We supply novelty and science toys to a large retail chain. It wants a grasshopper that comes alive when the sun falls on it: a small solar powered insect that shivers, wanders over a table and sways its feelers. Parents and teachers buy it to show that light can do work. It must run on sunlight alone, because batteries bring warnings, shipping rules and complaints.

The toy is sold for children of 8 and up, so small parts are allowed. It lives on dry tables and window sills, and travels in pockets. Whatever gets bent there should go straight again between two fingers. Children will also poke at whatever moves, and it must not come out. Nobody will repair the toy.

The chain reopens the price every year and expects about 3% off. Anything bought in must therefore be of a kind that several makers offer, and the work at the bench must stay short. Processes and suppliers are open.

| Need | Target or limit |
|---|---|
| Yearly volume | 960,000 |
| Factory cost | at most US$0.80 |
| Mass | at most 6 g |
| Size standing, without feelers | at most 52 mm long, 35 mm wide, 25 mm high |
| Supply in full sun | 1 V, 0.07 W |
| Behaviour | starts by itself in full sun and wanders on a smooth table; stops in shade |
| Finger's push on the moving works | 20 N, nothing comes out |
| Age | 8 and up |

# The design

**What 0.07 W and 6 g allow**

Full sun brings about 1,000 W/m². Silicon at 17% needs 0.07 / (0.17 × 1,000) = 412 mm² for the power, and one cell gives about half a volt. So I need two cells in series. Two of 29 × 7.2 mm make 418 mm². With a border they fill a panel of 32 × 18.5 mm, which fits the size limit and can form the insect's back. An epoxy panel weighs about 2.0 g and a small motor 1.1 g, so 2.9 g is left for everything else.

The loads are small, except for fingers. At 6 g the toy weighs 0.059 N. To make it hop, the drive must pull harder than that. The 20 N push is over 300 times the toy's weight, and it decides how the motor is held.

**Shaking instead of walking**

Cranked legs would need a reduction gear, pivots and linkages. They would eat into both the 2.9 g and the US$0.80. An off-centre weight on the motor shaft needs none of that.

Coin-shaped vibration motors lie flat, but the usual ones start above 2 V. A coreless pager motor of 4 × 8 mm starts at 0.8 V and is rated at 60 mA, against the panel's 70 mA. Several makers offer it complete with weight and leads.

The weight is a half round of tungsten alloy: 0.28 g with its centre 0.87 mm off the shaft. At an estimated 7,000 rpm (733 rad/s) it pulls with 0.00028 × 0.00087 × 733² = 0.13 N, about twice the toy's weight. The pull equals the weight of a 6 g toy at about 4,700 rpm. Lifting the weight from rest takes 0.00028 × 9.81 × 0.00087 = 0.0024 mN·m, against an estimated 0.04 mN·m at stall. There is no gearing, and the motor's own bushes carry the 0.13 N.

The shaft lies along the body, so the pull turns through up, down and sideways. An upright shaft would push only sideways, with no upward pull to unload the feet. Motor and weight are also 12.2 mm long together, too tall for a trunk about 8 mm deep at that place.

**Straight from panel to motor**

A capacitor with a trigger circuit would give short bursts in dim light. It also adds a board, several components and more soldering. The price rules it out: two leads join panel and motor, and shade is the switch. The leads run in a tunnel under the deck that carries the panel's pad, with their slack in a wave. They drop in through a 1 mm slit, which the pad then covers. Swapping them only reverses the spin.

**A trunk that the panel closes**

Two half shells would hide the motor, but they need a second large moulding and a seam. I use one open trough in ABS, with the panel as its lid. Motor, leads and pad all go in from above.

The trunk is about 9.4 mm wide and the panel 18.5 mm, so side lips would have to reach out some 4.5 mm each. Instead the panel is held at its ends. Its epoxy falls toward the edges, and a tab at the tail and one on the head lie on those slopes as 22° wedges. They stand 0.15 mm off the epoxy, and each has two small pips that are 0.05 mm tight. A thick panel crushes the pips. A foam pad, 1.5 mm thick in a 1.0 mm gap, holds a thin one up against them.

**Keeping the motor in under a finger**

Glue needs time to set, and spring clips thin enough to flex could give way. So the can slides 0.9 mm toward the tail under two rigid claws, and its other end clicks down behind a 0.4 mm step. If a finger pushes the weight up with 20 N, the can levers about its far end: 20 × 11.3 / 7.2 = 31 N on the claws.

A loose can would waste the shaking. Four crush ribs leave 3.8 mm for the 4 mm can. The weight has 0.55 mm of air at each side and is open below.

**Legs that bend and bend back**

ABS legs as stiff as 0.6 mm steel wire would be about 1.8 mm thick, since ABS is some 80 times softer. They would weigh much the same, but they would need a far more complicated mould, and a bent one tends to whiten or snap. Stainless spring wire can be put right by hand.

The hind foot stands 21.6 mm from its hip. As a plain cantilever the leg gives 21.6³ / (3 × 190,000 × 0.00636) = 2.8 mm per newton. The hind pair stands nearest the spinning weight and takes about 80% of its pull, so one foot carries 0.4 × 0.13 + 0.015 = 0.067 N and moves 0.19 mm.

Six feet on bent wires rarely all touch a flat table. The middle pair therefore hovers 2.6 mm up, and the front and hind pairs carry the toy.

Each leg has an upright tang, 0.6 mm in a 0.55 mm hole, pushed into its boss from below. A hot punch then closes the boss under the thigh.

**A head that locks the back**

The head goes on after the panel and clamps it. Two hooks on the trunk's neck snap behind ledges in its cheeks. Each is 1 mm thick and 4.4 mm long and gives 0.3 mm: 1.5 × 1 × 0.3 / 4.4² = 2.3% strain, once. General-purpose polystyrene breaks at about that, so both mouldings are ABS. A peg with crush ribs takes up the play. The eyes are stuck on over the openings at the ledges. One strand of nylon line, looped inside the head, makes both feelers and needs no forming.

**Tools for 960,000 a year**

Body and head are injection moulded in multi-cavity tools, with mostly 1° to 2° draft, and 3° where steel shuts on steel. The body needs one slide, for the lead tunnel and the peg's socket. The undersides of claws and tail tab are shaped through openings from below, which saves further slides. The head needs none. All legs use one wire size on an automatic former. The pad is die cut from double-sided tape. Panel, motor, eyes and line are bought. There are no screws.

**On the bench**

1. Stand six legs in a nest, press the body down on them and stake the bosses.
2. Solder the motor's leads to the panel and try the pair under a lamp.
3. Drop the motor in, slide it under the claws and click it down.
4. Push the leads through the slit and stick the pad over it.
5. Slide the panel under the tail's tab and press it on the pad.
6. Thread the feelers with a drop of glue on the loop, snap the head on, and stick on the eyes.
7. True the legs on a plate and run the toy in the light.

Service is limited to bending a leg straight.

**Check against the brief**

- Volume: the processes suit it; the pace of hand assembly is to be tested.
- Cost: not costed. The direct feed, the single slide, the catalogue motor and panel, and the lack of screws serve it. Before release, quotes from several makers, for the panel too, and a timed assembly must show whether US$0.80 holds and where the yearly 3% can come from.
- Mass: likely, but to be weighed, with panel 2.0, motor 1.1, body 1.5, head 0.4, legs 0.4 and the rest 0.1, about 5.5 g in all. The 0.5 g to spare rests on estimated weights.
- Size: met, 46 mm long, 31 mm over the hind feet, 22.5 mm high at the tail's tab.
- Supply: met by the panel's rating of 1 V and 70 mA, but only with cells at 25 °C. At 55 °C the two lose about 2 × 0.002 × 30 = 0.12 V, so a hot panel must be measured, and may call for a motor that starts lower.
- Stopping in shade: met, since nothing stores charge, and a tenth of full sun brings only 7 mA, against the motor's 60 mA.
- Starting, wandering and swaying the feelers: to be tested. Only 0.2 V lies between the panel's 1 V and the motor's starting voltage, and about 0.08 V at 55 °C, so I expect nothing from weak light. The toy can't be steered.
- 20 N on the works: to be tested. The claws take 31 N, but the 0.7 mm shaft sees 20 × 1.4 / 0.0337 = 830 MPa where it leaves the motor's neck, and may bend. The body therefore needs a bar under the weight to keep fingers off, which isn't in the model yet.
- Age 8 and up: to be tested against the toy standard.

Two more weak spots stay open. The head should hold an estimated 40 to 70 N, which is too little for toys that small children pull apart; samples have to be pulled to confirm it. And the legs bend easily, so each toy needs truing before it is packed, and the timing must show that this keeps the bench work short.

design.py (build123d, millimetres) builds the pieces and their assembly, and ends with product, the parts list, where each made piece names the folder of its shop programs. Its other words: bodies: what moves as one, the first standing still; joins: how the copies of a body hold; joints: a tree, each at 0 in the pose drawn; flexible: thin and springy; rattles: tumbles in a closed room; cables: drawn only; order: each copy with the way it comes from, and how far; show: about six seconds of the product at work; set: formed after fitting; flexes: a piece that bends as the hinge; in_place: wound, tied or threaded where it sits; limbs: a latch, tab or flap that bends as part of its piece; yearly: how many are made in a year; spec: the ratings, loads, sizes and flows of such a product; turn: leaves its place by turning; drives: what moves each axis.

FILE: design.py
"""Solar grasshopper: a panel on its back feeds a pager motor, whose weight shakes it along on six wire legs."""
import functools
import math

from build123d import *


# Sizes are taken on the trunk: x runs to the tail, and the origin lies on the rim, under the middle of the panel.
STAND = 17.8  # that origin above the floor
PITCH = 3.5  # the long hind legs tip the nose down
DRAFT, SHUT = 1, 3  # draft of the faces, and of those where the mould's steel shuts on steel
LEAN = math.tan(math.radians(1.5 * DRAFT))  # of the rounded flanks, at the parting
RIB_W = 0.25  # of all crush ribs

# Solar panel
PANEL_L, PANEL_W, PANEL_T = 32, 18.5, 2.5
BOARD_T, PANEL_EDGE = 0.8, 1.2  # the laminate, and the sawn edge with its epoxy
MENISCUS = 4  # the epoxy falls to the edge over this width
CELL_L, CELL_W, CELL_T, CELL_PITCH = 29, 7.2, 0.3, 7.5  # two cells side by side, in series
FINGERS, FINGER_PITCH, FINGER_W, FINGER_L = 6, 2.5, 0.2, 27.6
RIBBON_W, RIBBON_L, SILVER_T = 0.7, 6.8, 0.1
SOLDER_X, SOLDER_Y, SOLDER_D, SOLDER_H = -13.7, 5.5, 1.8, 0.7  # solder joints on the back

# Body, outside
NECK_X = -16.6  # the face that the head sits against
HULL = [  # x, half width, bottom, top
    (NECK_X, 4.6, -5.8, 3.6), (-10, 4.7, -6.3, 3.6), (-3, 4.7, -6.3, 3.6), (3, 4.7, -5.9, 3.8), (8.5, 4.6, -5, 4.1), (13, 4.4, -3.8, 4),
    (16, 4.1, -3, 3.25), (18.2, 3.5, -2.4, 2.2), (19.8, 2.5, -1.8, 1.2), (20.7, 1.5, -1.1, 0.6), (21.1, 0.5, -0.4, 0.2)]
CHEST = [(NECK_X, 4.1, -9), (-11.5, 4.1, -9.5), (-6, 4.1, -9.8), (0.3, 4.1, -9.7)]  # x, half width, bottom
CHEST_STEP = [(-1.9, -9.9), (0.5, -7.6)]  # the slope from the chest up to the motor cage
BURIED = -1  # chest and cage rise this far into the hull
GROOVES = [(-13.9, -9.3), (-11.2, -9.5), (-7.4, -9.75)]  # x, and the belly line there
GROOVE_R, GROOVE_DEPTH, GROOVE_SWEEP = 1, 0.35, 5
SHOULDER_X, SHOULDER_FRONT, SHOULDER_BACK = -12.7, 3.8, 1.4
SHOULDER_ROOT, SHOULDER_TIP, SHOULDER_DEPTH = 4, 8.1, 3.6
BOSSES = [(-10.9, 6.1), (-6, 6.3), (-0.5, 6.5)]  # x, and how far each stands out
BOSS_R, BOSS_ROOT_W, BOSS_ROOT_Y, BOSS_DEPTH, BOSS_EDGE = 1.25, 4.6, 2.4, 7, 0.6
TAB_W, TAB_R, TAB_EDGE, TAIL_TAB_X = 3.8, 0.4, 0.5, 13.5
SEAT_END = PANEL_L / 2 + 0.1  # the wall under the tail's tab, which squares the panel
CAGE_W, CAGE_DEPTH, CAGE_R, CAGE_END, HOOP_EDGE = 8, 7.9, 3, 10.7, 0.45
SLOTS, SLOT_X, SLOT_PITCH, SLOT_W, SLOT_Z = 3, 2.3, 2.9, 1, -5.5  # so wide at that height

# Both tabs are wedges that lie on the epoxy's slopes and clamp the panel to the rim, each with two pips.
# A thick panel crushes the pips, and the squeezed pad holds a thin one up against them.
WEDGE, TAB_GAP = 22, 0.15
PIP_Y, PIP_GRIP, PIP_RAMP = 1.5, 0.05, 0.4

# Body, inside
WALL, FLOOR_R, LEAD_IN = 1.2, 0.4, 0.3
TROUGH_W, TROUGH_R = 6.3, 0.8
TUNNEL_W, TUNNEL_TOP, TUNNEL_BOTTOM = 5.6, -2.7, -5.1  # cores out the chest under the pad's deck, and holds the leads and their slack
SLIT_W, BAY_W = 1, 4.6  # the leads drop in through a slit in the deck, and come up in a bay in front of it
WELL_X, WELL_L, WELL_W, WELL_DEPTH = -3.2, 2.5, 3.6, 8.2  # cores out the back of the chest
CUP_W, CUP_Y, CUP_DEPTH = 2.4, 6.8, 1.5  # hollows in the shoulders for the solder joints
TAIL_CORE_X, TAIL_CORE_W, TAIL_CORE_Z = 18.4, 3.6, -0.2  # cores out the tail from below
SOCKET_L, GRIP_L = 9, 3.4

# The motor drops into its cradle, slides toward the tail under two rigid claws, and clicks down behind a step.
# The claws take a finger's push on the weight; four crush ribs take the shaking, and are still tight at the ends of the tolerances.
CRADLE_W, FUNNEL_Z = 4.2, -3.5
CRADLE_RIBS, CAN_GRIP, CAN_RIB_H = (1, 6.3), 0.2, 0.6  # their places, how tight they are across the can, and their height over its axis
CLAW_L, CLAW_PLAY, CLAW_TOP, CLAW_EDGE = 0.8, 0.1, -1, 0.5
STOP_T, STOP_R, THROAT = 0.9, 3.1, 2.1  # the wall that carries the claws and stops the can, and its slot for the motor's neck
STEP_H, CRADLE_PLAY = 0.4, 0.2
WINDOW_W = 5.7  # room round the weight, open below

# Two hooks on the neck guide the head on, and snap behind ledges in its cheeks, under the eyes
HOOK_Z, HOOK_H, HOOK_T, HOOK_TIP_L = -1.5, 2.4, 1, 0.6
HOOK_PLAY, BARB, HOOK_ROOT_R = 0.1, 0.3, 0.3
LEDGE_X, LEDGE_Y = -20.9, 2.95

# Head
HEAD = [  # x, half width, chin, crown, height of the widest line
    (NECK_X, 5.25, -9.1, 3.5, 0.5), (-18, 5.1, -8.75, 3.45, 0.5), (-19.5, 4.75, -8, 3.25, 0.4), (-21, 4.1, -6.9, 2.8, 0.2),
    (-22.2, 3.3, -5.7, 2.2, -0.1), (-23.1, 2.35, -4.3, 1.4, -0.5), (-23.65, 1.35, -2.9, 0.4, -0.8), (-23.9, 0.3, -1.4, -0.7, -1)]
HEAD_EDGE = 0.3
HEAD_TAB_L, HEAD_TAB_TOP = 2.4, 3.6
PEG_D, PEG_L, PEG_Z, PEG_TIP_L, PEG_TIP_D = 2, 8, -7.2, 1.5, 1.2
PEG_PLAY, PEG_ROOT = 0.1, 0.25  # the peg slides in, and is flared at its root
RIBS, RIB_END, RIB_RAMP, RIB_GRIP = 4, 1.8, 0.6, 0.2  # short crush ribs take up its play in the last millimetre
HOLLOW_W, HOLLOW_H, HOLLOW_Z, HOLLOW_R, HOLLOW_DEPTH, HOLLOW_TAPER = 5.6, 6.2, -2.1, 1.6, 5.2, 10  # cored from behind

# Eyes and feelers
EYE_D, EYE_H, EYE_BACK, EYE_RIM, EYE_SKIN, PUPIL_D, PUPIL_DROP = 5.4, 2.6, 0.3, 0.2, 0.12, 1.8, 1  # a 5 mm dome with its sealing rim
EYE_X, EYE_Y, EYE_Z, EYE_TOE, EYE_DROOP = -20.4, 3.85, -1.4, 25, 7
FEELER_D, FEELER_HOLE, FEELER_Y, FEELER_Z, FEELER_ROOT = 0.5, 0.7, 1.05, -0.4, -24.5
FEELER_UP = [(-33.5, 3, 2.5), (-45.5, 20, 20.5), (-30, 58, 34)]  # ends of its arcs
FEELER_OUT = [(-40, -4, 3), (-56.5, -20.5, 16.5), (-50, -57.5, 31.5)]

# Legs: each has an upright tang, which is pushed into its boss from below; the boss's foot is then hot-staked shut under the thigh
WIRE_D, BEND_R, TOE_EDGE, LEG_Z = 0.6, 1.2, 0.1, -5.4
TANG_L, TANG_GRIP, PILOT_D, PILOT_DEPTH = 4.2, 0.05, 0.8, 1.2  # its hole runs through to a wider one in the rim
LEG_SLOT_W, LEG_SLOT_L, STAKE_H = 0.7, 2.4, 0.5  # the slot for the thigh, and the stock on the boss's foot that closes it
MOUTH_AT, MOUTH_TOP = 1, 0.5  # the slot stays open over the wire where this leaves the boss
MIDDLE_LIFT = 2.6  # the middle feet hover


def on_floor(x, y, lift=0):
    """A point on the centre line of a foot that is so far above the floor."""
    tip = math.radians(PITCH)
    return x, y, (WIRE_D / 2 + lift - STAND - x * math.sin(tip)) / math.cos(tip)


LEGS = {  # hip, knee, heel, toe
    "front": [(-10.8, 4.4, LEG_Z), (-20.7, 9, -6.3), on_floor(-19.4, 9.5), on_floor(-22.2, 11.2)],
    "middle": [(-6.1, 4.6, LEG_Z), (3.4, 9.9, LEG_Z), on_floor(4.6, 11.4, MIDDLE_LIFT), on_floor(7.3, 13.1, MIDDLE_LIFT)],
    "hind": [(-0.6, 4.9, LEG_Z), (13.5, 9.6, LEG_Z), on_floor(18.8, 14.5), on_floor(21.3, 15.3)],
}

# Pager motor 4 x 8, with its weight toward the tail; its own z is the shaft, and z = 0 the front of the can
MOTOR_X, MOTOR_Z = 8.1, -4.7
CAN_D, CAN_L, CAN_WALL, CAN_EDGE, CAP_L = 4, 8, 0.2, 0.2, 1
NOSE_D, NOSE_L, SHAFT_D, SHAFT_IN, SHAFT_PLAY = 1.8, 1.9, 0.7, 6.5, 0.04
WEIGHT_R, WEIGHT_L, WEIGHT_AT, HUB_R = 2.3, 1.8, 2.4, 0.8
LEAD_D, LEAD_Y = 0.5, 1.1
LEAD_WAVE_X, LEAD_WAVE_Y, LEAD_CROSS_X, LEAD_CROSS_Z = (-6, -11.5), 2.1, -14.3, -2.3  # their slack lies in a wave under the deck

# Foam pad
PAD_L, PAD_W, PAD_T, PAD_R = 8, 5, 1.5, 0.5
PAD_X, PAD_SQUEEZE = -8.9, 0.5  # it stands above the rim by so much, until the tabs press the panel down

DECK_END, DECK_Z = PAD_X + PAD_L / 2, PAD_SQUEEZE - PAD_T
CLAW_X, STOP_END, STEP_X = MOTOR_X - CLAW_L, MOTOR_X + STOP_T, MOTOR_X - CAN_L - CRADLE_PLAY
SIDES, HAND = (-1, 1), {-1: "left", 1: "right"}
PEG_AXIS = Axis((NECK_X, 0, PEG_Z), (1, 0, 0))
BASE = (Align.CENTER, Align.CENTER, Align.MIN)


# ---------------------------------------------------------------- rounded shapes

def arch(x, half, mid, height, power, lean=0):
    """Half of a section across x, from side to side. Power 2 is an ellipse, more is fuller; lean is the draft at its ends."""
    points = []
    for k in range(13):
        c, s = math.cos(k * math.pi / 12), math.sin(k * math.pi / 12)
        r = (abs(c) ** power + abs(s) ** power) ** (-1 / power)
        points.append(Vector(x, (half - lean * abs(height) * r * s) * r * c, mid + height * r * s))
    ways = [Vector(0, -lean * abs(height), way * height) * (math.pi / 12) for way in (1, -1)]
    return Edge.make_spline(points, ways, parameters=list(range(13)), scale=False)


def faired(rows, steps=3):
    """The rows, with more between them on a smooth curve, so that a loft doesn't bulge."""
    padded = [[2 * a - b for a, b in zip(*rows[:2])], *rows, [2 * b - a for a, b in zip(*rows[-2:])]]
    fine = [[b + t * (c - a + t * (2 * a - 5 * b + 4 * c - d + t * (3 * (b - c) + d - a))) / 2 for a, b, c, d in zip(*padded[k:k + 4])]
            for k in range(len(rows) - 1) for t in (i / steps for i in range(steps))]
    return [*fine, rows[-1]]


def both(shape):
    return [shape, shape.mirror(Plane.XZ)]


def lean(angle, run):
    return run * math.tan(math.radians(angle))


# ---------------------------------------------------------------- the tabs' hold on the panel

MENISCUS_R = (MENISCUS ** 2 + (PANEL_T - PANEL_EDGE) ** 2) / (2 * (PANEL_T - PANEL_EDGE))
TOUCH_X = PANEL_L / 2 - MENISCUS + MENISCUS_R * math.sin(math.radians(WEDGE))  # where the epoxy falls at the wedges' angle
TOUCH_Z = PANEL_T - MENISCUS_R * (1 - math.cos(math.radians(WEDGE)))


def under_tab(x):
    """The point at x on the underside of the tab at that end."""
    return x, TOUCH_Z + TAB_GAP - lean(WEDGE, abs(x) - TOUCH_X)


def pips(end):
    """The two pips under the head's tab (end = -1) or the tail's (end = 1)."""
    point, back = (end * TOUCH_X, TOUCH_Z - PIP_GRIP), end * (TOUCH_X + 2 * PIP_RAMP)
    x, z = under_tab(end * (TOUCH_X - PIP_RAMP))
    with BuildPart() as part:
        with BuildSketch(Plane.XZ.offset(PIP_Y), Plane.XZ.offset(-PIP_Y)):
            Polygon(point, (back, point[1] - lean(DRAFT, 2 * PIP_RAMP)), (back, z + TAB_GAP), (x, z + TAB_GAP), (x, z), align=None)
        extrude(amount=RIB_W / 2, both=True)
    return part.part


# ---------------------------------------------------------------- legs

def leg_corners(name, side):
    """The corners of a leg, from the end of its tang to its toe, about its hip."""
    corners = [Vector(x, side * y, z) for x, y, z in LEGS[name]]
    return [Vector(0, 0, TANG_L), *(p - corners[0] for p in corners)]


def leg_place(name, side):
    x, y, z = LEGS[name][0]
    return Pos(x, side * y, z)


def leg(name, side):
    with BuildPart() as wire:
        with BuildLine() as path:
            FilletPolyline(leg_corners(name, 1), radius=BEND_R)
        with BuildSketch(Plane(path.wire() @ 0, z_dir=path.wire() % 0)):
            Circle(WIRE_D / 2)
        sweep(path=path.wire())
        chamfer(wire.faces().filter_by(GeomType.PLANE).edges(), TOE_EDGE)
        if side < 0:
            mirror(about=Plane.XZ, mode=Mode.REPLACE)
    return wire.part


def make_left_front_leg():
    return leg("front", -1)


def make_right_front_leg():
    return leg("front", 1)


def make_left_middle_leg():
    return leg("middle", -1)


def make_right_middle_leg():
    return leg("middle", 1)


def make_left_hind_leg():
    return leg("hind", -1)


def make_right_hind_leg():
    return leg("hind", 1)


def thigh_plane(name):
    """The upright plane through a thigh on the +y side, with its origin at the hip."""
    hip, knee = (Vector(p) for p in LEGS[name][:2])
    along = Vector(knee.X - hip.X, knee.Y - hip.Y).normalized()
    return Plane(hip, x_dir=along, z_dir=along.cross(Vector(0, 0, 1)))


def tang_hole(name):
    r, rim = (WIRE_D - TANG_GRIP) / 2, -LEG_Z
    with BuildPart() as hole:
        with BuildSketch(thigh_plane(name)):
            Polygon((0, BEND_R), (r, BEND_R), (r, rim - PILOT_DEPTH), (PILOT_D / 2, rim - PILOT_DEPTH), (PILOT_D / 2 + lean(DRAFT, PILOT_DEPTH), rim), (0, rim), align=None)
        revolve(axis=Axis(LEGS[name][0], (0, 0, 1)))
    return hole.part


def leg_mouth(name):
    with BuildPart() as mouth:
        with BuildSketch(thigh_plane(name)):
            with Locations((MOUTH_AT, 0)):
                Rectangle(LEG_SLOT_L - MOUTH_AT, MOUTH_TOP, align=Align.MIN)
        extrude(amount=LEG_SLOT_W / 2, both=True)
    return mouth.part


def leg_slot(name):
    """The slot as moulded, open below; its roof is the seat of the leg's first bend."""
    plane, top = thigh_plane(name), WIRE_D / 2
    with BuildPart() as part:
        with BuildSketch(Plane(plane.origin, x_dir=plane.x_dir).offset(BEND_R)):
            with Locations((LEG_SLOT_L / 2 - LEG_SLOT_W / 4, 0)):
                SlotOverall(LEG_SLOT_L + LEG_SLOT_W / 2, LEG_SLOT_W)
        extrude(amount=-(BEND_R + LEG_Z + BOSS_DEPTH + STAKE_H), taper=-2 * DRAFT)
        with BuildSketch(plane):
            with Locations((top, top)):
                RectangleRounded(2 * LEG_SLOT_L, 2 * LEG_SLOT_L, BEND_R - top, align=Align.MIN)
            with Locations((MOUTH_AT, 0)):
                Rectangle(2 * LEG_SLOT_L, MOUTH_TOP, align=Align.MIN, mode=Mode.SUBTRACT)
        extrude(amount=LEG_SLOT_W, both=True, mode=Mode.SUBTRACT)
    return part.part


# ---------------------------------------------------------------- body

@functools.cache
def hull():
    """The boat-shaped trunk that runs out in the tail, with the panel's seat cut in ahead of the tail's tab and beside it."""
    tip = under_tab(TAIL_TAB_X)[1]
    with BuildPart() as part:
        add(Solid.make_loft([Wire([arch(x, half, 0, top, 2.2, LEAN), arch(x, half, 0, bottom, 3, LEAN)]) for x, half, bottom, top in faired(HULL)]))
        with BuildSketch(Plane.XZ):
            Polygon((NECK_X - 1, 0), (TAIL_TAB_X - lean(SHUT, tip), 0), (TAIL_TAB_X + lean(SHUT, tip), 2 * tip), (NECK_X - 1, 2 * tip), align=None)
        extrude(amount=PANEL_W, both=True, mode=Mode.SUBTRACT)
        with BuildSketch():
            with Locations([(SEAT_END - PANEL_W / 4, side * (TAB_W / 2 + lean(SHUT, tip) + PANEL_W / 4)) for side in SIDES]):
                Rectangle(PANEL_W / 2, PANEL_W / 2)
        extrude(amount=2 * PANEL_T, taper=-SHUT, mode=Mode.SUBTRACT)
        fillet(part.edges().filter_by_position(Axis.X, TAIL_TAB_X, TAIL_TAB_X + 0.2).sort_by(Axis.Z)[-1], TAB_EDGE)
    return part.part


def chest():
    """The deep breast under the trunk, with its three cross grooves."""
    (x0, z0), (x1, z1) = CHEST_STEP
    with BuildPart() as part:
        add(Solid.make_loft([Wire([arch(x, half, BURIED, bottom - BURIED, 3, LEAN), Edge.make_line((x, -half, BURIED), (x, half, BURIED))])
                             for x, half, bottom in CHEST]))
        with BuildSketch(Plane.XZ):
            Polygon((x0, z0), (x0, z0 - 1), (x1, z0 - 1), (x1, z1), align=None)
        extrude(amount=PANEL_W, both=True, mode=Mode.SUBTRACT)
        with Locations([Plane.YZ.offset(x) * Pos(0, belly + GROOVE_DEPTH - GROOVE_R + GROOVE_SWEEP) for x, belly in GROOVES]):
            Torus(GROOVE_SWEEP, GROOVE_R, major_angle=120, rotation=(0, 0, -150), align=None, mode=Mode.SUBTRACT)
    return part.part


def cage():
    """The rounded hoops under the abdomen that carry the motor."""
    with BuildPart() as part:
        with BuildSketch(Plane.YZ.offset(CHEST_STEP[0][0])):
            with Locations((0, BURIED)):
                Trapezoid(CAGE_W, CAGE_DEPTH + BURIED, 90 - DRAFT, rotation=180, align=(Align.CENTER, Align.MIN))
            fillet(vertices().group_by(Axis.Y)[0], CAGE_R)
        extrude(amount=CAGE_END - CHEST_STEP[0][0])
        draft(part.faces().sort_by(Axis.X)[-1], Plane.XY.offset(BURIED).reverse(), DRAFT)
        with BuildSketch(Plane.XZ):
            with Locations([(SLOT_X + k * SLOT_PITCH, 0) for k in range(SLOTS)]):
                Trapezoid(SLOT_W + 2 * lean(SHUT, CAGE_DEPTH + 1 + SLOT_Z), CAGE_DEPTH + 1, 90 - SHUT, align=(Align.CENTER, Align.MAX))
        extrude(amount=CAGE_W, both=True, mode=Mode.SUBTRACT)
        rims = [edge for face in part.faces() if abs(face.normal_at().X) > 0.9 and face.center().X > 0 for edge in face.edges()]
        fillet([edge for edge in rims if edge.center().Z < BURIED - HOOP_EDGE], HOOP_EDGE)
    return part.part


def boss(x, tip, depth):
    """An upright rib on the +y flank: a round nose, and hollow sides that flare into the trunk."""
    with BuildPart() as part:
        with BuildSketch():
            with BuildLine():
                nose = CenterArc((x, tip - BOSS_R), BOSS_R, 5, 170)
                for end, side in ((0, 1), (1, -1)):
                    TangentArc(nose @ end, (x + side * BOSS_ROOT_W / 2, BOSS_ROOT_Y), tangent=(nose % end) * -side)
                Line((x - BOSS_ROOT_W / 2, BOSS_ROOT_Y), (x + BOSS_ROOT_W / 2, BOSS_ROOT_Y))
            make_face()
        extrude(amount=depth, dir=(0, 0, -1))
        draft(part.faces().filter_by(GeomType.CYLINDER), Plane.XY.reverse(), DRAFT)
        fillet(part.edges().group_by(Axis.Z)[0].filter_by(GeomType.CIRCLE), BOSS_EDGE)
    return part.part


def shoulder():
    """A rounded blister on the +y flank behind the head, lofted from the rim down."""
    rings = []
    for down in map(math.radians, range(0, 90, 12)):
        size, points = math.cos(down) ** 0.85 * (1 - LEAN * math.sin(down)), []
        for turn in map(math.radians, range(0, 360, 20)):
            c, s = math.cos(turn), math.sin(turn)
            r = size * (abs(c) ** 2.6 + abs(s) ** 2.6) ** (-1 / 2.6)
            points.append(Vector(SHOULDER_X + r * c * (SHOULDER_BACK if c > 0 else SHOULDER_FRONT),
                                 SHOULDER_ROOT + r * s * (SHOULDER_TIP - SHOULDER_ROOT), -SHOULDER_DEPTH * math.sin(down)))
        rings.append(Wire([Edge.make_spline(points, periodic=True, parameters=list(range(len(points) + 1)))]))
    return Solid.make_loft(rings)


def leaning(x, z, angle):
    """A plane across the body through (x, z), which leans toward the tail by angle as it rises, and faces the tail."""
    return Plane((x, 0, z), x_dir=(0, 1, 0), z_dir=Vector(1, 0, 0).rotate(Axis.Y, angle))


DECK_FACE = leaning(DECK_END, DECK_Z, -SHUT)
CLAW_FACE = leaning(CLAW_X, MOTOR_Z + CAN_D / 2, SHUT)


def channel(x0, x1, width, bottom, angle, funnel_z):
    """A round-bottomed channel along the body, whose walls lean out by angle, and which opens in a funnel to the trough's width."""
    with BuildPart() as part:
        with BuildSketch(Plane.YZ.offset(x0)):
            with BuildLine():
                seat = CenterArc((0, bottom + width / 2), width / 2, 180 + angle, 180 - 2 * angle)
                y = (seat @ 1).X + lean(angle, funnel_z - (seat @ 1).Y)
                rise = min(TROUGH_W / 2 - y, CLAW_TOP - funnel_z + LEAD_IN)
                wall = [(y, funnel_z), (y + rise, funnel_z + rise), (y + rise - lean(DRAFT, funnel_z + rise), 0)]
                Polyline(seat @ 1, *wall, *((-u, v) for u, v in reversed(wall)), seat @ 0)
            make_face()
        extrude(amount=x1 - x0)
    return part.part


def cradle():
    """The motor's seat with its crush ribs, and the shallower run in front of the step."""
    floor = MOTOR_Z - CAN_D / 2
    with BuildPart() as room:
        add([channel(DECK_END - 1, STEP_X, CRADLE_W, floor + STEP_H, DRAFT, FUNNEL_Z), channel(STEP_X, MOTOR_X, CRADLE_W, floor, DRAFT, FUNNEL_Z)])
        split(bisect_by=DECK_FACE)
        split(bisect_by=CLAW_FACE, keep=Keep.BOTTOM)
        crest, top = (CAN_D - CAN_GRIP) / 2, MOTOR_Z + CAN_RIB_H
        with BuildSketch(*(Plane.YZ.offset(x) for x in CRADLE_RIBS)):  # the ribs stay; their slope leads the can in
            Polygon((crest - lean(DRAFT / 2, CAN_D / 2), floor), (CRADLE_W, floor), (CRADLE_W, FUNNEL_Z), (CRADLE_W / 2 + LEAN, FUNNEL_Z), (crest + lean(DRAFT / 2, CAN_RIB_H), top), align=None)
            mirror(about=Plane.YZ)
        extrude(amount=RIB_W / 2, both=True, mode=Mode.SUBTRACT)
    return room.part


@functools.cache
def upper_room():
    """All that is hollowed from above: the pad's recess, the ways of the leads, the cradle and the room round the weight."""
    bay_x, deck_x = NECK_X + WALL, PAD_X - PAD_L / 2
    with BuildPart() as room:
        for start, end, width, depth in ((bay_x, DECK_END + 1, TROUGH_W - LEAD_IN, -DECK_Z), (bay_x, deck_x, BAY_W, WALL - TUNNEL_TOP)):
            with BuildSketch():
                with Locations(((start + end) / 2, 0)):
                    RectangleRounded(end - start, width, FLOOR_R)
            extrude(amount=-depth, taper=2 * DRAFT)
        with BuildSketch(Plane.XY.offset(TUNNEL_TOP - LEAD_D)):
            with Locations((PAD_X, 0)):
                Rectangle(PAD_L + 2 * WALL, SLIT_W)
        extrude(amount=LEAD_D - TUNNEL_TOP, taper=-DRAFT)
        with BuildSketch():
            with Locations((SOLDER_X, 0)):
                SlotOverall(2 * CUP_Y, CUP_W, rotation=90)
        extrude(amount=-CUP_DEPTH, taper=2 * DRAFT)
        add(cradle())
        with BuildSketch(Plane.XY.offset(MOTOR_Z)):
            with Locations((WELL_X, 0)):
                RectangleRounded(WELL_L, WELL_W, TROUGH_R)
        extrude(amount=-WELL_DEPTH - MOTOR_Z, taper=2 * DRAFT)
        fillet(room.edges().group_by(Axis.Z)[0], FLOOR_R)
        add(channel(CLAW_X - 1, STOP_END + 1, THROAT, MOTOR_Z - THROAT / 2, SHUT, CLAW_TOP - CLAW_EDGE))
        with BuildSketch(Plane.XZ):  # the ridge of claws and stop is sloped both ways, and leads into the gap between can and weight
            foot = CLAW_TOP - 4 * CLAW_EDGE
            Polygon((CLAW_X - 1, 0), (CLAW_X - 1, foot), (CLAW_X - CLAW_EDGE, foot), (CLAW_X + CLAW_EDGE, CLAW_TOP), (STOP_END - CLAW_EDGE, CLAW_TOP),
                    (STOP_END + CLAW_EDGE, foot), (STOP_END + 1, foot), (STOP_END + 1, 0), align=None)
        extrude(amount=CRADLE_W / 2 + LEAD_IN, both=True)
        add(window())
    return room.part


def window():
    with BuildPart() as room:
        with BuildSketch(Plane.YZ.offset(STOP_END - 1)):
            Trapezoid(WINDOW_W - 2 * lean(SHUT, MOTOR_Z), CAGE_DEPTH + LEAD_IN, 90 - SHUT, rotation=180, align=(Align.CENTER, Align.MIN))
        extrude(amount=TAIL_TAB_X - STOP_END + 2)
        split(bisect_by=leaning(STOP_END, MOTOR_Z + CAN_D / 2, -SHUT))
        split(bisect_by=leaning(*under_tab(TAIL_TAB_X), SHUT), keep=Keep.BOTTOM)
    return room.part


@functools.cache
def lower_room():
    """All that is hollowed from below: the room under the claws, and the window under the tail's tab."""
    depth, tip = CAGE_DEPTH + LEAD_IN, under_tab(TAIL_TAB_X)[1]
    with BuildPart() as claws:
        with BuildSketch(Plane.YZ.offset(CLAW_X - 1)):
            with BuildLine():
                roof = CenterArc((0, MOTOR_Z), CAN_D / 2 + CLAW_PLAY, SHUT, 180 - 2 * SHUT)
                Polyline(roof @ 1, roof @ 1 + (roof % 1) * CAN_D, roof @ 0 - (roof % 0) * CAN_D, roof @ 0)
            make_face()
        extrude(amount=CLAW_L + 2)
        split(bisect_by=CLAW_FACE)
        split(bisect_by=leaning(MOTOR_X, MOTOR_Z + CAN_D / 2, -DRAFT), keep=Keep.BOTTOM)
    with BuildPart() as room:
        with BuildSketch(Plane.XZ):
            Polygon((TAIL_TAB_X - lean(SHUT, depth + tip), -depth), (SEAT_END + lean(DRAFT, depth), -depth), under_tab(SEAT_END - lean(DRAFT, PANEL_EDGE)), under_tab(TAIL_TAB_X), align=None)
        extrude(amount=TAB_W, both=True)
        with BuildSketch(Plane.YZ.offset(STOP_END)):
            with Locations((0, tip)):
                Trapezoid(TAB_W + 2 * lean(SHUT, depth + tip), depth + tip, 90 - SHUT, align=(Align.CENTER, Align.MAX))
        extrude(amount=PANEL_L / 2, mode=Mode.INTERSECT)
        with BuildSketch(Plane.XY.offset(TAIL_CORE_Z)):
            with Locations((TAIL_CORE_X, 0)):
                SlotOverall(TAIL_CORE_X - TAIL_TAB_X - 0.5, TAIL_CORE_W, align=(Align.MAX, Align.CENTER))
        extrude(amount=-CAGE_DEPTH / 2, taper=-DRAFT)
        add(claws.part)
    return room.part


@functools.cache
def front_room():
    """All that is hollowed from the neck: the tunnel for the leads, and the socket for the head's peg."""
    with BuildPart() as room:
        with BuildSketch(Plane.YZ.offset(NECK_X)):
            with Locations((0, (TUNNEL_TOP + TUNNEL_BOTTOM) / 2)):
                RectangleRounded(TUNNEL_W, TUNNEL_TOP - TUNNEL_BOTTOM, FLOOR_R)
        extrude(amount=DECK_END - NECK_X + 1, taper=DRAFT)
        split(bisect_by=DECK_FACE, keep=Keep.BOTTOM)
        with BuildSketch(Plane.XZ * Pos(NECK_X, PEG_Z)):
            r = PEG_D / 2
            Polygon((0, 0), (SOCKET_L, 0), (SOCKET_L, r - LEAN / 2 * (SOCKET_L - GRIP_L)), (GRIP_L, r), (1.5 * LEAD_IN, r), (0, r + LEAD_IN), align=None)
        revolve(axis=PEG_AXIS)
    return room.part


def hook():
    """The hook on the +y side of the neck. It gives by the barb's height as the head goes on, and then lies unstrained."""
    catch_x, neck_y = LEDGE_X - HOOK_PLAY, LEDGE_Y - HOOK_PLAY
    root_y, tip_x, barb_y = neck_y + lean(SHUT, NECK_X - LEDGE_X), catch_x - HOOK_TIP_L, LEDGE_Y + BARB
    with BuildPart() as part:
        with BuildSketch(Plane.XY.offset(HOOK_Z)) as plan:
            Polygon((NECK_X + WALL / 2, root_y + WALL / 2), (NECK_X, root_y + WALL / 2), (NECK_X, root_y), (catch_x, neck_y), (catch_x, barb_y),
                    (catch_x - HOOK_TIP_L / 4, barb_y), (tip_x, neck_y - HOOK_PLAY), (tip_x, neck_y - HOOK_T), (catch_x, neck_y - HOOK_T), (NECK_X, root_y - HOOK_T),
                    (NECK_X, root_y - HOOK_T - WALL / 2), (NECK_X + WALL / 2, root_y - HOOK_T - WALL / 2), align=None)
            fillet(plan.vertices().group_by(Axis.X)[-2].sort_by(Axis.Y)[1:3], HOOK_ROOT_R)
        extrude(amount=HOOK_H, both=True)
        with BuildSketch(Plane.YZ.offset(NECK_X)):
            with Locations((LEDGE_Y, HOOK_Z)):
                Rectangle(HOLLOW_W, HOOK_H)
        extrude(amount=tip_x - NECK_X - 1, taper=SHUT, mode=Mode.INTERSECT)
    return part.part


def moulding(boss_depth):
    """The body with the holes for its legs' tangs, but without the slots for their thighs."""
    with BuildPart() as body:
        add([hull(), chest(), cage()])
        with BuildSketch(Plane.YZ.offset(MOTOR_X - LEAD_IN)):  # the stop stands in the last slot
            with Locations((0, MOTOR_Z)):
                Ellipse(CRADLE_W / 2, STOP_R)
        extrude(amount=STOP_T + LEAD_IN)
        for x, tip in BOSSES:
            add(both(boss(x, tip, boss_depth)))
        add(both(shoulder()))
        add([upper_room(), lower_room(), front_room()], mode=Mode.SUBTRACT)
        on_tab = body.edges().filter_by_position(Axis.X, TAIL_TAB_X + TAB_EDGE, PANEL_L / 2).filter_by_position(Axis.Z, PANEL_T, 2 * PANEL_T).sort_by(Axis.Y)
        fillet([on_tab[0], on_tab[-1]], TAB_R)
        add([*both(hook()), pips(1)])
        add([hole for name in LEGS for hole in both(tang_hole(name))], mode=Mode.SUBTRACT)
    return body.part


def body_blank():
    """The body as it leaves the mould, before its legs are staked in."""
    with BuildPart() as blank:
        add(moulding(BOSS_DEPTH + STAKE_H))
        add([slot for name in LEGS for slot in both(leg_slot(name))], mode=Mode.SUBTRACT)
    return blank.part


def make_body():
    with BuildPart() as body:
        add(moulding(BOSS_DEPTH))
        add([mouth for name in LEGS for mouth in both(leg_mouth(name))], mode=Mode.SUBTRACT)
        add([leg_place(name, side) * leg(name, side) for name in LEGS for side in SIDES], mode=Mode.SUBTRACT)
    return body.part


# ---------------------------------------------------------------- head, eyes and feelers

def eye_seat(side):
    toe, droop = math.radians(EYE_TOE), math.radians(EYE_DROOP)
    out = Vector(-math.sin(toe) * math.cos(droop), side * math.cos(toe) * math.cos(droop), -math.sin(droop))
    return Plane((EYE_X, side * EYE_Y, EYE_Z), x_dir=Vector(0, 0, 1).cross(out), z_dir=out)


def head_hollow():
    """Keeps the head's walls even, and takes the loop of the feelers; a lane on each side guides a hook."""
    back, wall_y = Plane.YZ.offset(NECK_X), LEDGE_Y + lean(SHUT, NECK_X - LEDGE_X)
    with BuildPart() as room:
        with BuildSketch(back):
            with Locations((0, HOLLOW_Z)):
                RectangleRounded(HOLLOW_W, HOLLOW_H, HOLLOW_R)
        extrude(amount=-HOLLOW_DEPTH, taper=HOLLOW_TAPER)
        fillet(room.edges().group_by(Axis.X)[0], FLOOR_R)
        for flare, depth, taper in ((0, HOLLOW_DEPTH + HOOK_PLAY, SHUT), (LEAD_IN, 2 * LEAD_IN, 35)):
            with BuildSketch(back):
                with Locations((0, HOOK_Z)):
                    Rectangle(2 * (wall_y + flare), HOOK_H + 2 * (HOOK_PLAY + flare))
            extrude(amount=-depth, taper=taper)
    return room.part


def head_window():
    """Opens the lane on the +y side into the eye's flat, and leaves the ledge for the barb. The eye covers it."""
    with BuildPart() as room:
        with BuildSketch(Plane.XY.offset(HOOK_Z)):
            Polygon((LEDGE_X, LEDGE_Y), (LEDGE_X, LEDGE_Y + WALL), (LEDGE_X - EYE_D / 2, LEDGE_Y + WALL), (LEDGE_X - EYE_D / 2, LEDGE_Y - lean(SHUT, EYE_D / 2)), align=None)
        extrude(amount=HOOK_H / 2 + HOOK_PLAY - lean(SHUT, NECK_X - LEDGE_X), both=True)
    return room.part


@functools.cache
def make_head():
    back, tab_x = Plane.YZ.offset(NECK_X), NECK_X + HEAD_TAB_L
    with BuildPart() as head:
        # a broad, flat brow over a narrow chin; the brow rounds off toward the nose
        add(Solid.make_loft([Wire([arch(x, half, mid, crown - mid, 2 + 0.13 * half), arch(x, half, mid, chin - mid, 2.05)])
                             for x, half, chin, crown, mid in faired(HEAD)]))
        fillet(head.faces().sort_by(Axis.X)[-1].edges(), HEAD_EDGE)
        with BuildSketch(eye_seat(1), eye_seat(-1)):  # flats for the eyes
            Circle(EYE_D)
        extrude(amount=EYE_H, mode=Mode.SUBTRACT)
        with BuildSketch(back.offset(-HEAD_EDGE)):  # the tab that clamps the panel
            with Locations((0, HEAD_TAB_TOP)):
                RectangleRounded(TAB_W, HEAD_TAB_TOP, TAB_R, align=(Align.CENTER, Align.MAX))
        extrude(amount=HEAD_TAB_L + HEAD_EDGE, taper=DRAFT)
        with BuildSketch(Plane.XZ):
            Polygon((NECK_X, -1), (tab_x + 1, -1), under_tab(tab_x + 1), under_tab(NECK_X), align=None)
        extrude(amount=TAB_W, both=True, mode=Mode.SUBTRACT)
        fillet(head.edges().group_by(Axis.X)[-1], TAB_R / 2)
        add(pips(-1))
        add([head_hollow(), *both(head_window())], mode=Mode.SUBTRACT)
        with BuildSketch(Plane.XZ * Pos(NECK_X, PEG_Z)):  # the peg
            r, pilot = (PEG_D - PEG_PLAY) / 2, PEG_L - PEG_TIP_L
            Polygon((0, 0), (PEG_L, 0), (PEG_L, PEG_TIP_D / 2), (pilot, r - LEAN * (pilot - GRIP_L)), (GRIP_L, r),
                    (1.5 * PEG_ROOT, r), (0, r + PEG_ROOT), align=None)
        revolve(axis=PEG_AXIS)
        for k in range(RIBS):
            with BuildSketch(Plane.XZ * Pos(NECK_X, PEG_Z) * Rot((k + 0.5) * 360 / RIBS, 0, 0)):
                crest = (PEG_D + RIB_GRIP) / 2
                Polygon((0, r / 2), (RIB_END, r / 2), (RIB_END, r - PEG_PLAY / 2), (RIB_END - RIB_RAMP, crest), (0, crest), align=None)
            extrude(amount=RIB_W / 2, both=True)
        with BuildSketch(back):
            with Locations((FEELER_Y, FEELER_Z), (-FEELER_Y, FEELER_Z)):
                Circle(FEELER_HOLE / 2)
        extrude(amount=FEELER_ROOT - NECK_X, mode=Mode.SUBTRACT)
    return head.part


def make_eye_back():
    with BuildPart() as back:
        Cylinder(EYE_D / 2, EYE_BACK, align=BASE)
    return back.part


def make_eye_dome():
    with BuildPart() as dome:
        with BuildSketch(Plane.XZ):
            with Locations((0, EYE_BACK)):
                Ellipse(EYE_D / 2 - EYE_RIM, EYE_H - EYE_BACK)
                Rectangle(EYE_D, 2 * EYE_SKIN)
                Ellipse(EYE_D / 2 - EYE_RIM - EYE_SKIN, EYE_H - EYE_BACK - EYE_SKIN, mode=Mode.SUBTRACT)
                Rectangle(EYE_D, EYE_H, align=(Align.MIN, Align.MIN), mode=Mode.INTERSECT)
        revolve(axis=Axis.Z)
    return dome.part


def make_eye_pupil():
    """A bead that lies at the bottom of the dome."""
    with BuildPart() as pupil:
        with Locations((0, -PUPIL_DROP, EYE_BACK + PUPIL_D / 2)):
            Sphere(PUPIL_D / 2)
    return pupil.part


def feeler_path():
    loop_x = NECK_X - HOLLOW_DEPTH + FEELER_D / 2  # the strand is looped inside the head
    with BuildLine() as path:
        ThreePointArc((loop_x, FEELER_Y, FEELER_Z), (loop_x + FEELER_Y, 0, FEELER_Z), (loop_x, -FEELER_Y, FEELER_Z))
        for side, curl in ((1, FEELER_UP), (-1, FEELER_OUT)):
            run = Line((loop_x, side * FEELER_Y, FEELER_Z), (FEELER_ROOT, side * FEELER_Y, FEELER_Z))
            for end in curl:
                run = TangentArc(run @ 1, end, tangent=run % 1)
    return path.wire()


def make_feelers():
    """One length of nylon line, as it comes curled off the spool, makes both feelers."""
    path = feeler_path()
    with BuildPart() as strand:
        with BuildSketch(Plane(path @ 0, z_dir=path % 0)):
            Circle(FEELER_D / 2)
        sweep(path=path)
    return strand.part


# ---------------------------------------------------------------- solar panel and pad

def make_panel_board():
    with BuildPart() as board:
        Box(PANEL_L, PANEL_W, BOARD_T, align=BASE)
    return board.part


def cushion(sunk=0):
    """The epoxy's outer shape, which falls to all four edges; its top is lowered by sunk."""
    with BuildPart() as part:
        for plane, half, mode in ((Plane.XZ, PANEL_L / 2, Mode.ADD), (Plane.YZ, PANEL_W / 2, Mode.INTERSECT)):
            with BuildSketch(plane):
                with BuildLine():
                    edge = Polyline((0, BOARD_T), (half, BOARD_T), (half, PANEL_EDGE - sunk))
                    crown = Line((0, PANEL_T - sunk), (half - MENISCUS, PANEL_T - sunk))
                    TangentArc(crown @ 1, edge @ 1, tangent=(1, 0))
                    mirror(about=Plane.YZ)
                make_face()
            extrude(amount=PANEL_L, both=True, mode=mode)
    return part.part


def under_face(outline, depth):
    # what lies under the clear epoxy is drawn as an inlay in its face
    with BuildPart() as inlay:
        extrude(outline, amount=2 * PANEL_T)
        add(cushion(), mode=Mode.INTERSECT)
        add(cushion(depth), mode=Mode.SUBTRACT)
    return inlay.part


def cell_outline():
    with BuildSketch() as cells:
        with GridLocations(0, CELL_PITCH, 1, 2):
            Rectangle(CELL_L, CELL_W)
    return cells.sketch


def make_panel_cells():
    with BuildPart() as cells:
        add(under_face(cell_outline(), CELL_T))
        add(make_panel_conductors(), mode=Mode.SUBTRACT)
    return cells.part


def make_panel_conductors():
    """Three silver fingers on each cell, and a tinned ribbon across them at the head end."""
    with BuildSketch() as silver:
        with GridLocations(0, FINGER_PITCH, 1, FINGERS):
            Rectangle(FINGER_L, FINGER_W)
        with Locations((-FINGER_L / 2, 0)), GridLocations(0, CELL_PITCH, 1, 2):
            Rectangle(RIBBON_W, RIBBON_L)
    return under_face(silver.sketch, SILVER_T)


def make_panel_terminal():
    """A solder joint on the back of the panel."""
    with BuildPart() as joint:
        with BuildSketch(Plane.XZ):
            Ellipse(SOLDER_D / 2, SOLDER_H)
            Rectangle(SOLDER_D, SOLDER_H, align=(Align.MIN, Align.MAX), mode=Mode.INTERSECT)
        revolve(axis=Axis.Z)
    return joint.part


def make_panel_epoxy():
    with BuildPart() as epoxy:
        add(cushion())
        add(under_face(cell_outline(), CELL_T), mode=Mode.SUBTRACT)
    return epoxy.part


def make_pad():
    # drawn at its free thickness, which sinks into deck and panel
    with BuildPart() as pad:
        with BuildSketch():
            RectangleRounded(PAD_L, PAD_W, PAD_R)
        extrude(amount=PAD_T)
    return pad.part


# ---------------------------------------------------------------- motor

def make_motor_can():
    # magnet, coil and brushes are drawn as one solid with the can
    with BuildPart() as can:
        with Locations((0, 0, -CAN_L)):
            Cylinder(CAN_D / 2, CAN_L, align=BASE)
        fillet(can.edges().group_by(Axis.Z)[-1], CAN_EDGE)
        Cylinder(NOSE_D / 2, NOSE_L, align=BASE)  # the neck with the bushes
        with Locations((0, 0, -CAN_L)):
            Cylinder(CAN_D / 2 - CAN_WALL, CAP_L, align=BASE, mode=Mode.SUBTRACT)
        Hole((SHAFT_D + SHAFT_PLAY) / 2)
    return can.part


def make_motor_cap():
    """The brush holder, where the leads leave."""
    with BuildPart() as cap:
        with Locations((0, 0, -CAN_L)):
            Cylinder(CAN_D / 2 - CAN_WALL, CAP_L, align=BASE)
    return cap.part


def make_motor_shaft():
    with BuildPart() as shaft:
        with Locations((0, 0, -SHAFT_IN)):
            Cylinder(SHAFT_D / 2, SHAFT_IN + WEIGHT_AT + WEIGHT_L, align=BASE)
    return shaft.part


def make_motor_weight():
    """A half round, staked on the shaft by the motor's maker."""
    with BuildPart() as weight:
        with BuildSketch(Plane.XY.offset(WEIGHT_AT)):
            Circle(WEIGHT_R)
            split(bisect_by=Plane.YZ)
            Circle(HUB_R)
            Circle(SHAFT_D / 2, mode=Mode.SUBTRACT)
        extrude(amount=WEIGHT_L)
    return weight.part

# ---------------------------------------------------------------- assembly

POSE = Pos(0, 0, STAND) * Rot(0, -PITCH, 0)
MOTOR = POSE * Pos(MOTOR_X, 0, MOTOR_Z) * Rot(0, 90, 0)

if __name__ == "__main__":
    eyes = [POSE * eye_seat(side).location for side in SIDES]
    eye_back, eye_dome, eye_pupil, terminal = make_eye_back(), make_eye_dome(), make_eye_pupil(), make_panel_terminal()
    assembly = Compound(children=[
        POSE * make_body(),  # Body-1
        POSE * leg_place("front", -1) * make_left_front_leg(),  # Left front leg-1
        POSE * leg_place("front", 1) * make_right_front_leg(),  # Right front leg-1
        POSE * leg_place("middle", -1) * make_left_middle_leg(),  # Left middle leg-1
        POSE * leg_place("middle", 1) * make_right_middle_leg(),  # Right middle leg-1
        POSE * leg_place("hind", -1) * make_left_hind_leg(),  # Left hind leg-1
        POSE * leg_place("hind", 1) * make_right_hind_leg(),  # Right hind leg-1
        MOTOR * make_motor_can(),  # Motor can-1
        MOTOR * make_motor_cap(),  # Motor cap-1
        MOTOR * make_motor_shaft(),  # Motor shaft-1
        MOTOR * make_motor_weight(),  # Motor weight-1
        POSE * Pos(PAD_X, 0, PAD_SQUEEZE / 2 - PAD_T) * make_pad(),  # Pad-1
        POSE * make_panel_board(),  # Panel board-1
        POSE * make_panel_cells(),  # Panel cells-1
        POSE * make_panel_conductors(),  # Panel conductors-1
        POSE * make_panel_epoxy(),  # Panel epoxy-1
        *[POSE * Pos(SOLDER_X, side * SOLDER_Y, 0) * terminal for side in SIDES],  # Panel terminal
        POSE * make_head(),  # Head-1
        POSE * make_feelers(),  # Feelers-1
        *[place * eye_back for place in eyes],  # Eye back
        *[place * eye_dome for place in eyes],  # Eye dome
        *[place * eye_pupil for place in eyes],  # Eye pupil
    ])


def at(x, y, z):
    """A point of the trunk, as the toy stands."""
    return [round(v, 3) for v in (POSE * Pos(x, y, z)).position]


def way(x, y, z):
    """A direction of the trunk, as the toy stands."""
    return [round(v, 4) for v in Vector(x, y, z).rotate(Axis.Y, -PITCH)]


def lead(side, finish):
    """From the motor's cap in a wave through the tunnel, and up to a solder joint. The wave is the slack for fitting the panel."""
    z = (TUNNEL_TOP + TUNNEL_BOTTOM) / 2 + side * LEAD_D * 0.6  # one lies over the other
    return {"d": LEAD_D, "finish": finish, "through": [
        ["frame", at(MOTOR_X - CAN_L, -side * LEAD_Y, z), way(-1, 0, 0)],
        *[["frame", at(x, swing * side * LEAD_WAVE_Y, z), way(-1, 0, 0)] for x, swing in zip(LEAD_WAVE_X, (1, -1))],
        ["frame", at(LEAD_CROSS_X + side * LEAD_D * 0.7, 0, LEAD_CROSS_Z), way(0, side, 0.7)],
        ["frame", at(SOLDER_X, side * (SOLDER_Y - SOLDER_D / 2 + 0.1), -SOLDER_H * 0.6), way(0, side, 0.15)]]}


SWAY, FLEX = 4, 1  # degrees: some millimetres at a feeler's tip, some tenths at a foot
BEATS = 20


def leg_piece(name, side):
    return f"{HAND[side].capitalize()} {name} leg"


def leg_limb(name, side):
    """A leg springs upward where it leaves its boss."""
    thigh = leg_corners(name, side)[2].normalized()
    root = thigh * 2 * BOSS_R
    y0, y1 = sorted((root.Y, side * PANEL_L))
    return {"name": f"{HAND[side]} {name} leg", "of": f"{leg_piece(name, side)}-1", "box": [[-PANEL_L, y0, -PANEL_L], [PANEL_L, y1, PANEL_L]],
            "at": at(*(leg_place(name, side).position + root)), "axis": way(*thigh.cross(Vector(0, 0, 1)).normalized()), "range": [0, FLEX]}


GREEN, STEEL = "#8fd11a plastic", "polished stainless steel"
PAGER = "coreless vibration motor 4 x 8 with eccentric weight and leads, 1.5 V 60 mA, starts at 0.8 V"
PANEL = "small solar panel 1 V 70 mA 0.07 W, 32 x 18.5 x 2.5, epoxy"
EYE = "self-adhesive googly eye, 5 mm dome on a 5.4 mm back"
LINE = "green nylon monofilament 0.5 mm, from the spool, cut to 180 mm"
LEG_PIECES = [leg_piece(name, side) for name in LEGS for side in SIDES]
WIRES = [f"{piece}-1" for piece in LEG_PIECES]
MOTOR_TILT = math.degrees(math.atan2(STEP_H, CAN_L))  # until it clicks down, its cap end lies on the step
PANEL_PARTS = ["Panel board-1", "Panel cells-1", "Panel conductors-1", "Panel epoxy-1", "Panel terminal-1", "Panel terminal-2"]

product = {
    "name": "Solar vibrating grasshopper",
    "yearly": 960000,  # 80,000 a month
    "pieces": {
        "Body": {"folder": "body", "material": "ABS", "finish": GREEN, "set": True},
        "Head": {"folder": "head", "material": "ABS", "finish": GREEN},
        **{piece: {"folder": piece.lower().replace(" ", "_"), "material": "stainless spring steel 301", "finish": STEEL} for piece in LEG_PIECES},
        "Pad": {"folder": "pad", "material": "foam", "finish": "#efe7a0 plastic"},  # tape, sticky on both faces
        "Motor can": {"bought": PAGER, "material": "steel, nickel plated", "finish": "nickel", "grams": 0.65},
        "Motor cap": {"bought": PAGER, "material": "PBT", "finish": "black plastic", "grams": 0.1},
        "Motor shaft": {"bought": PAGER, "material": "stainless steel", "finish": "steel", "grams": 0.03},
        "Motor weight": {"bought": PAGER, "material": "tungsten alloy", "finish": "dark grey steel", "grams": 0.3},
        "Panel board": {"bought": PANEL, "material": "phenolic laminate", "finish": "#1e120b plastic", "grams": 0.8},
        "Panel cells": {"bought": PANEL, "material": "silicon", "finish": "#0b0c16 plastic", "grams": 0.28},
        "Panel conductors": {"bought": PANEL, "material": "tinned copper", "finish": "tinned", "grams": 0.03},
        # the epoxy is clear, and looks black because of the board under it
        "Panel epoxy": {"bought": PANEL, "material": "epoxy", "finish": "#0a0808 gloss plastic", "grams": 0.85},
        "Panel terminal": {"bought": PANEL, "material": "tin solder", "finish": "tinned", "grams": 0.01},
        # nothing forms the line: it keeps the curl of its spool, twisted by the loop, and lies differently on every toy
        "Feelers": {"bought": LINE, "material": "PA6", "finish": "#4fb860 plastic", "grams": 0.04, "flexible": True},
        "Eye back": {"bought": EYE, "material": "PVC", "finish": "white plastic", "grams": 0.01},
        "Eye dome": {"bought": EYE, "material": "PET", "finish": "clear", "grams": 0.007},
        "Eye pupil": {"bought": EYE, "material": "PS", "finish": "black plastic", "grams": 0.003, "rattles": True},
    },
    "bodies": {"frame": ["Body-1"], "rotor": ["Motor shaft-1", "Motor weight-1"], "feelers": ["Feelers-1"]},
    "joins": [
        *[["Body-1", wire, "stake"] for wire in WIRES],
        ["Motor can-1", "Body-1", "press"],
        ["Panel epoxy-1", "Panel board-1", "glue"],
        ["Pad-1", "Body-1", "glue"], ["Panel board-1", "Pad-1", "glue"],  # the tape's own adhesive
        ["Head-1", "Body-1", "snap"],
        ["Feelers-1", "Head-1", "glue"],  # a drop on the loop, inside the head
        ["Eye back-1", "Head-1", "glue"], ["Eye back-2", "Head-1", "glue"],  # self-adhesive
    ],
    "joints": [
        {"name": "motor", "type": "hinge", "on": "frame", "moves": "rotor", "at": at(MOTOR_X, 0, MOTOR_Z), "axis": way(1, 0, 0)},
        {"name": "feelers", "type": "hinge", "on": "frame", "moves": "feelers", "at": at(FEELER_ROOT, 0, FEELER_Z), "axis": [0, 1, 0],
         "range": [-SWAY, SWAY], "flexes": "Feelers-1"},
    ],
    # 7,000 rpm on the panel's 1 V: the weight pulls with 0.13 N, twice what the toy weighs
    "drives": [{"joint": "motor", "by": ["Motor can-1", "Motor shaft-1"], "rated": 0.000015, "peak": 0.00004, "speed": 42000, "brake": False}],
    # One rail: the solar panel, 1 V and 70 mA in full sun. It feeds the motor (60 mA) directly, with no driver, switch or sensor:
    # the red lead runs from the plus terminal to the motor's cap, and the blue lead back to the minus terminal. Shade stops it.
    "cables": [lead(1, "red plastic"), lead(-1, "blue plastic")],
    "order": [
        {"put": WIRES},  # they stand in a nest, tangs up
        {"put": ["Body-1"], "from": way(0, 0, 1), "travel": 15},  # it is pressed down on them, and hot punches close its six slots
        # motor and panel come joined by their leads; the panel stands on end at the neck until its step
        {"put": ["Motor can-1", "Motor cap-1", "Motor shaft-1", "Motor weight-1"],
         "turn": {"at": at(MOTOR_X, 0, MOTOR_Z + CAN_D / 2), "axis": [0, 1, 0], "angle": round(MOTOR_TILT, 1)}, "path": [way(-CLAW_L - CLAW_PLAY, 0, 0), way(0, 0, 12)]},
        {"put": ["Pad-1"], "from": way(0, 0, 1), "travel": 10},  # the leads are first pushed down through the slit, which it then covers
        {"put": PANEL_PARTS, "turn": {"at": at(TOUCH_X, 0, TOUCH_Z), "axis": [0, 1, 0], "angle": 2}, "path": [way(-2.7, 0, 0.2), way(0, 0, 3)]},
        {"group": "head", "steps": [{"put": ["Head-1"]}, {"put": ["Feelers-1"], "in_place": "threaded"}]},
        {"put": ["@head"], "from": way(-1, 0, 0), "travel": 15},
        *[{"put": [f"Eye {part}-{k}" for part in ("back", "dome", "pupil")], "from": way(*eye_seat(side).z_dir), "travel": 8} for k, side in enumerate(SIDES, 1)],
    ],
    # No drive moves the legs or the feelers: they are springs, and the shaking bends them.
    "limbs": [leg_limb(name, side) for name in LEGS for side in SIDES],
    "show": [{"move": {"motor": 360 * k, "feelers": SWAY * (-1) ** k * (k < BEATS),
                       **{f"{HAND[side]} {name} leg": FLEX * (side == (-1) ** k) * (k < BEATS) for name in LEGS for side in SIDES}},
              "seconds": 6 / BEATS, "steady": True} for k in range(1, BEATS + 1)],
    "spec": {"grams": 6, "volts": 1, "watts": 0.07},
}
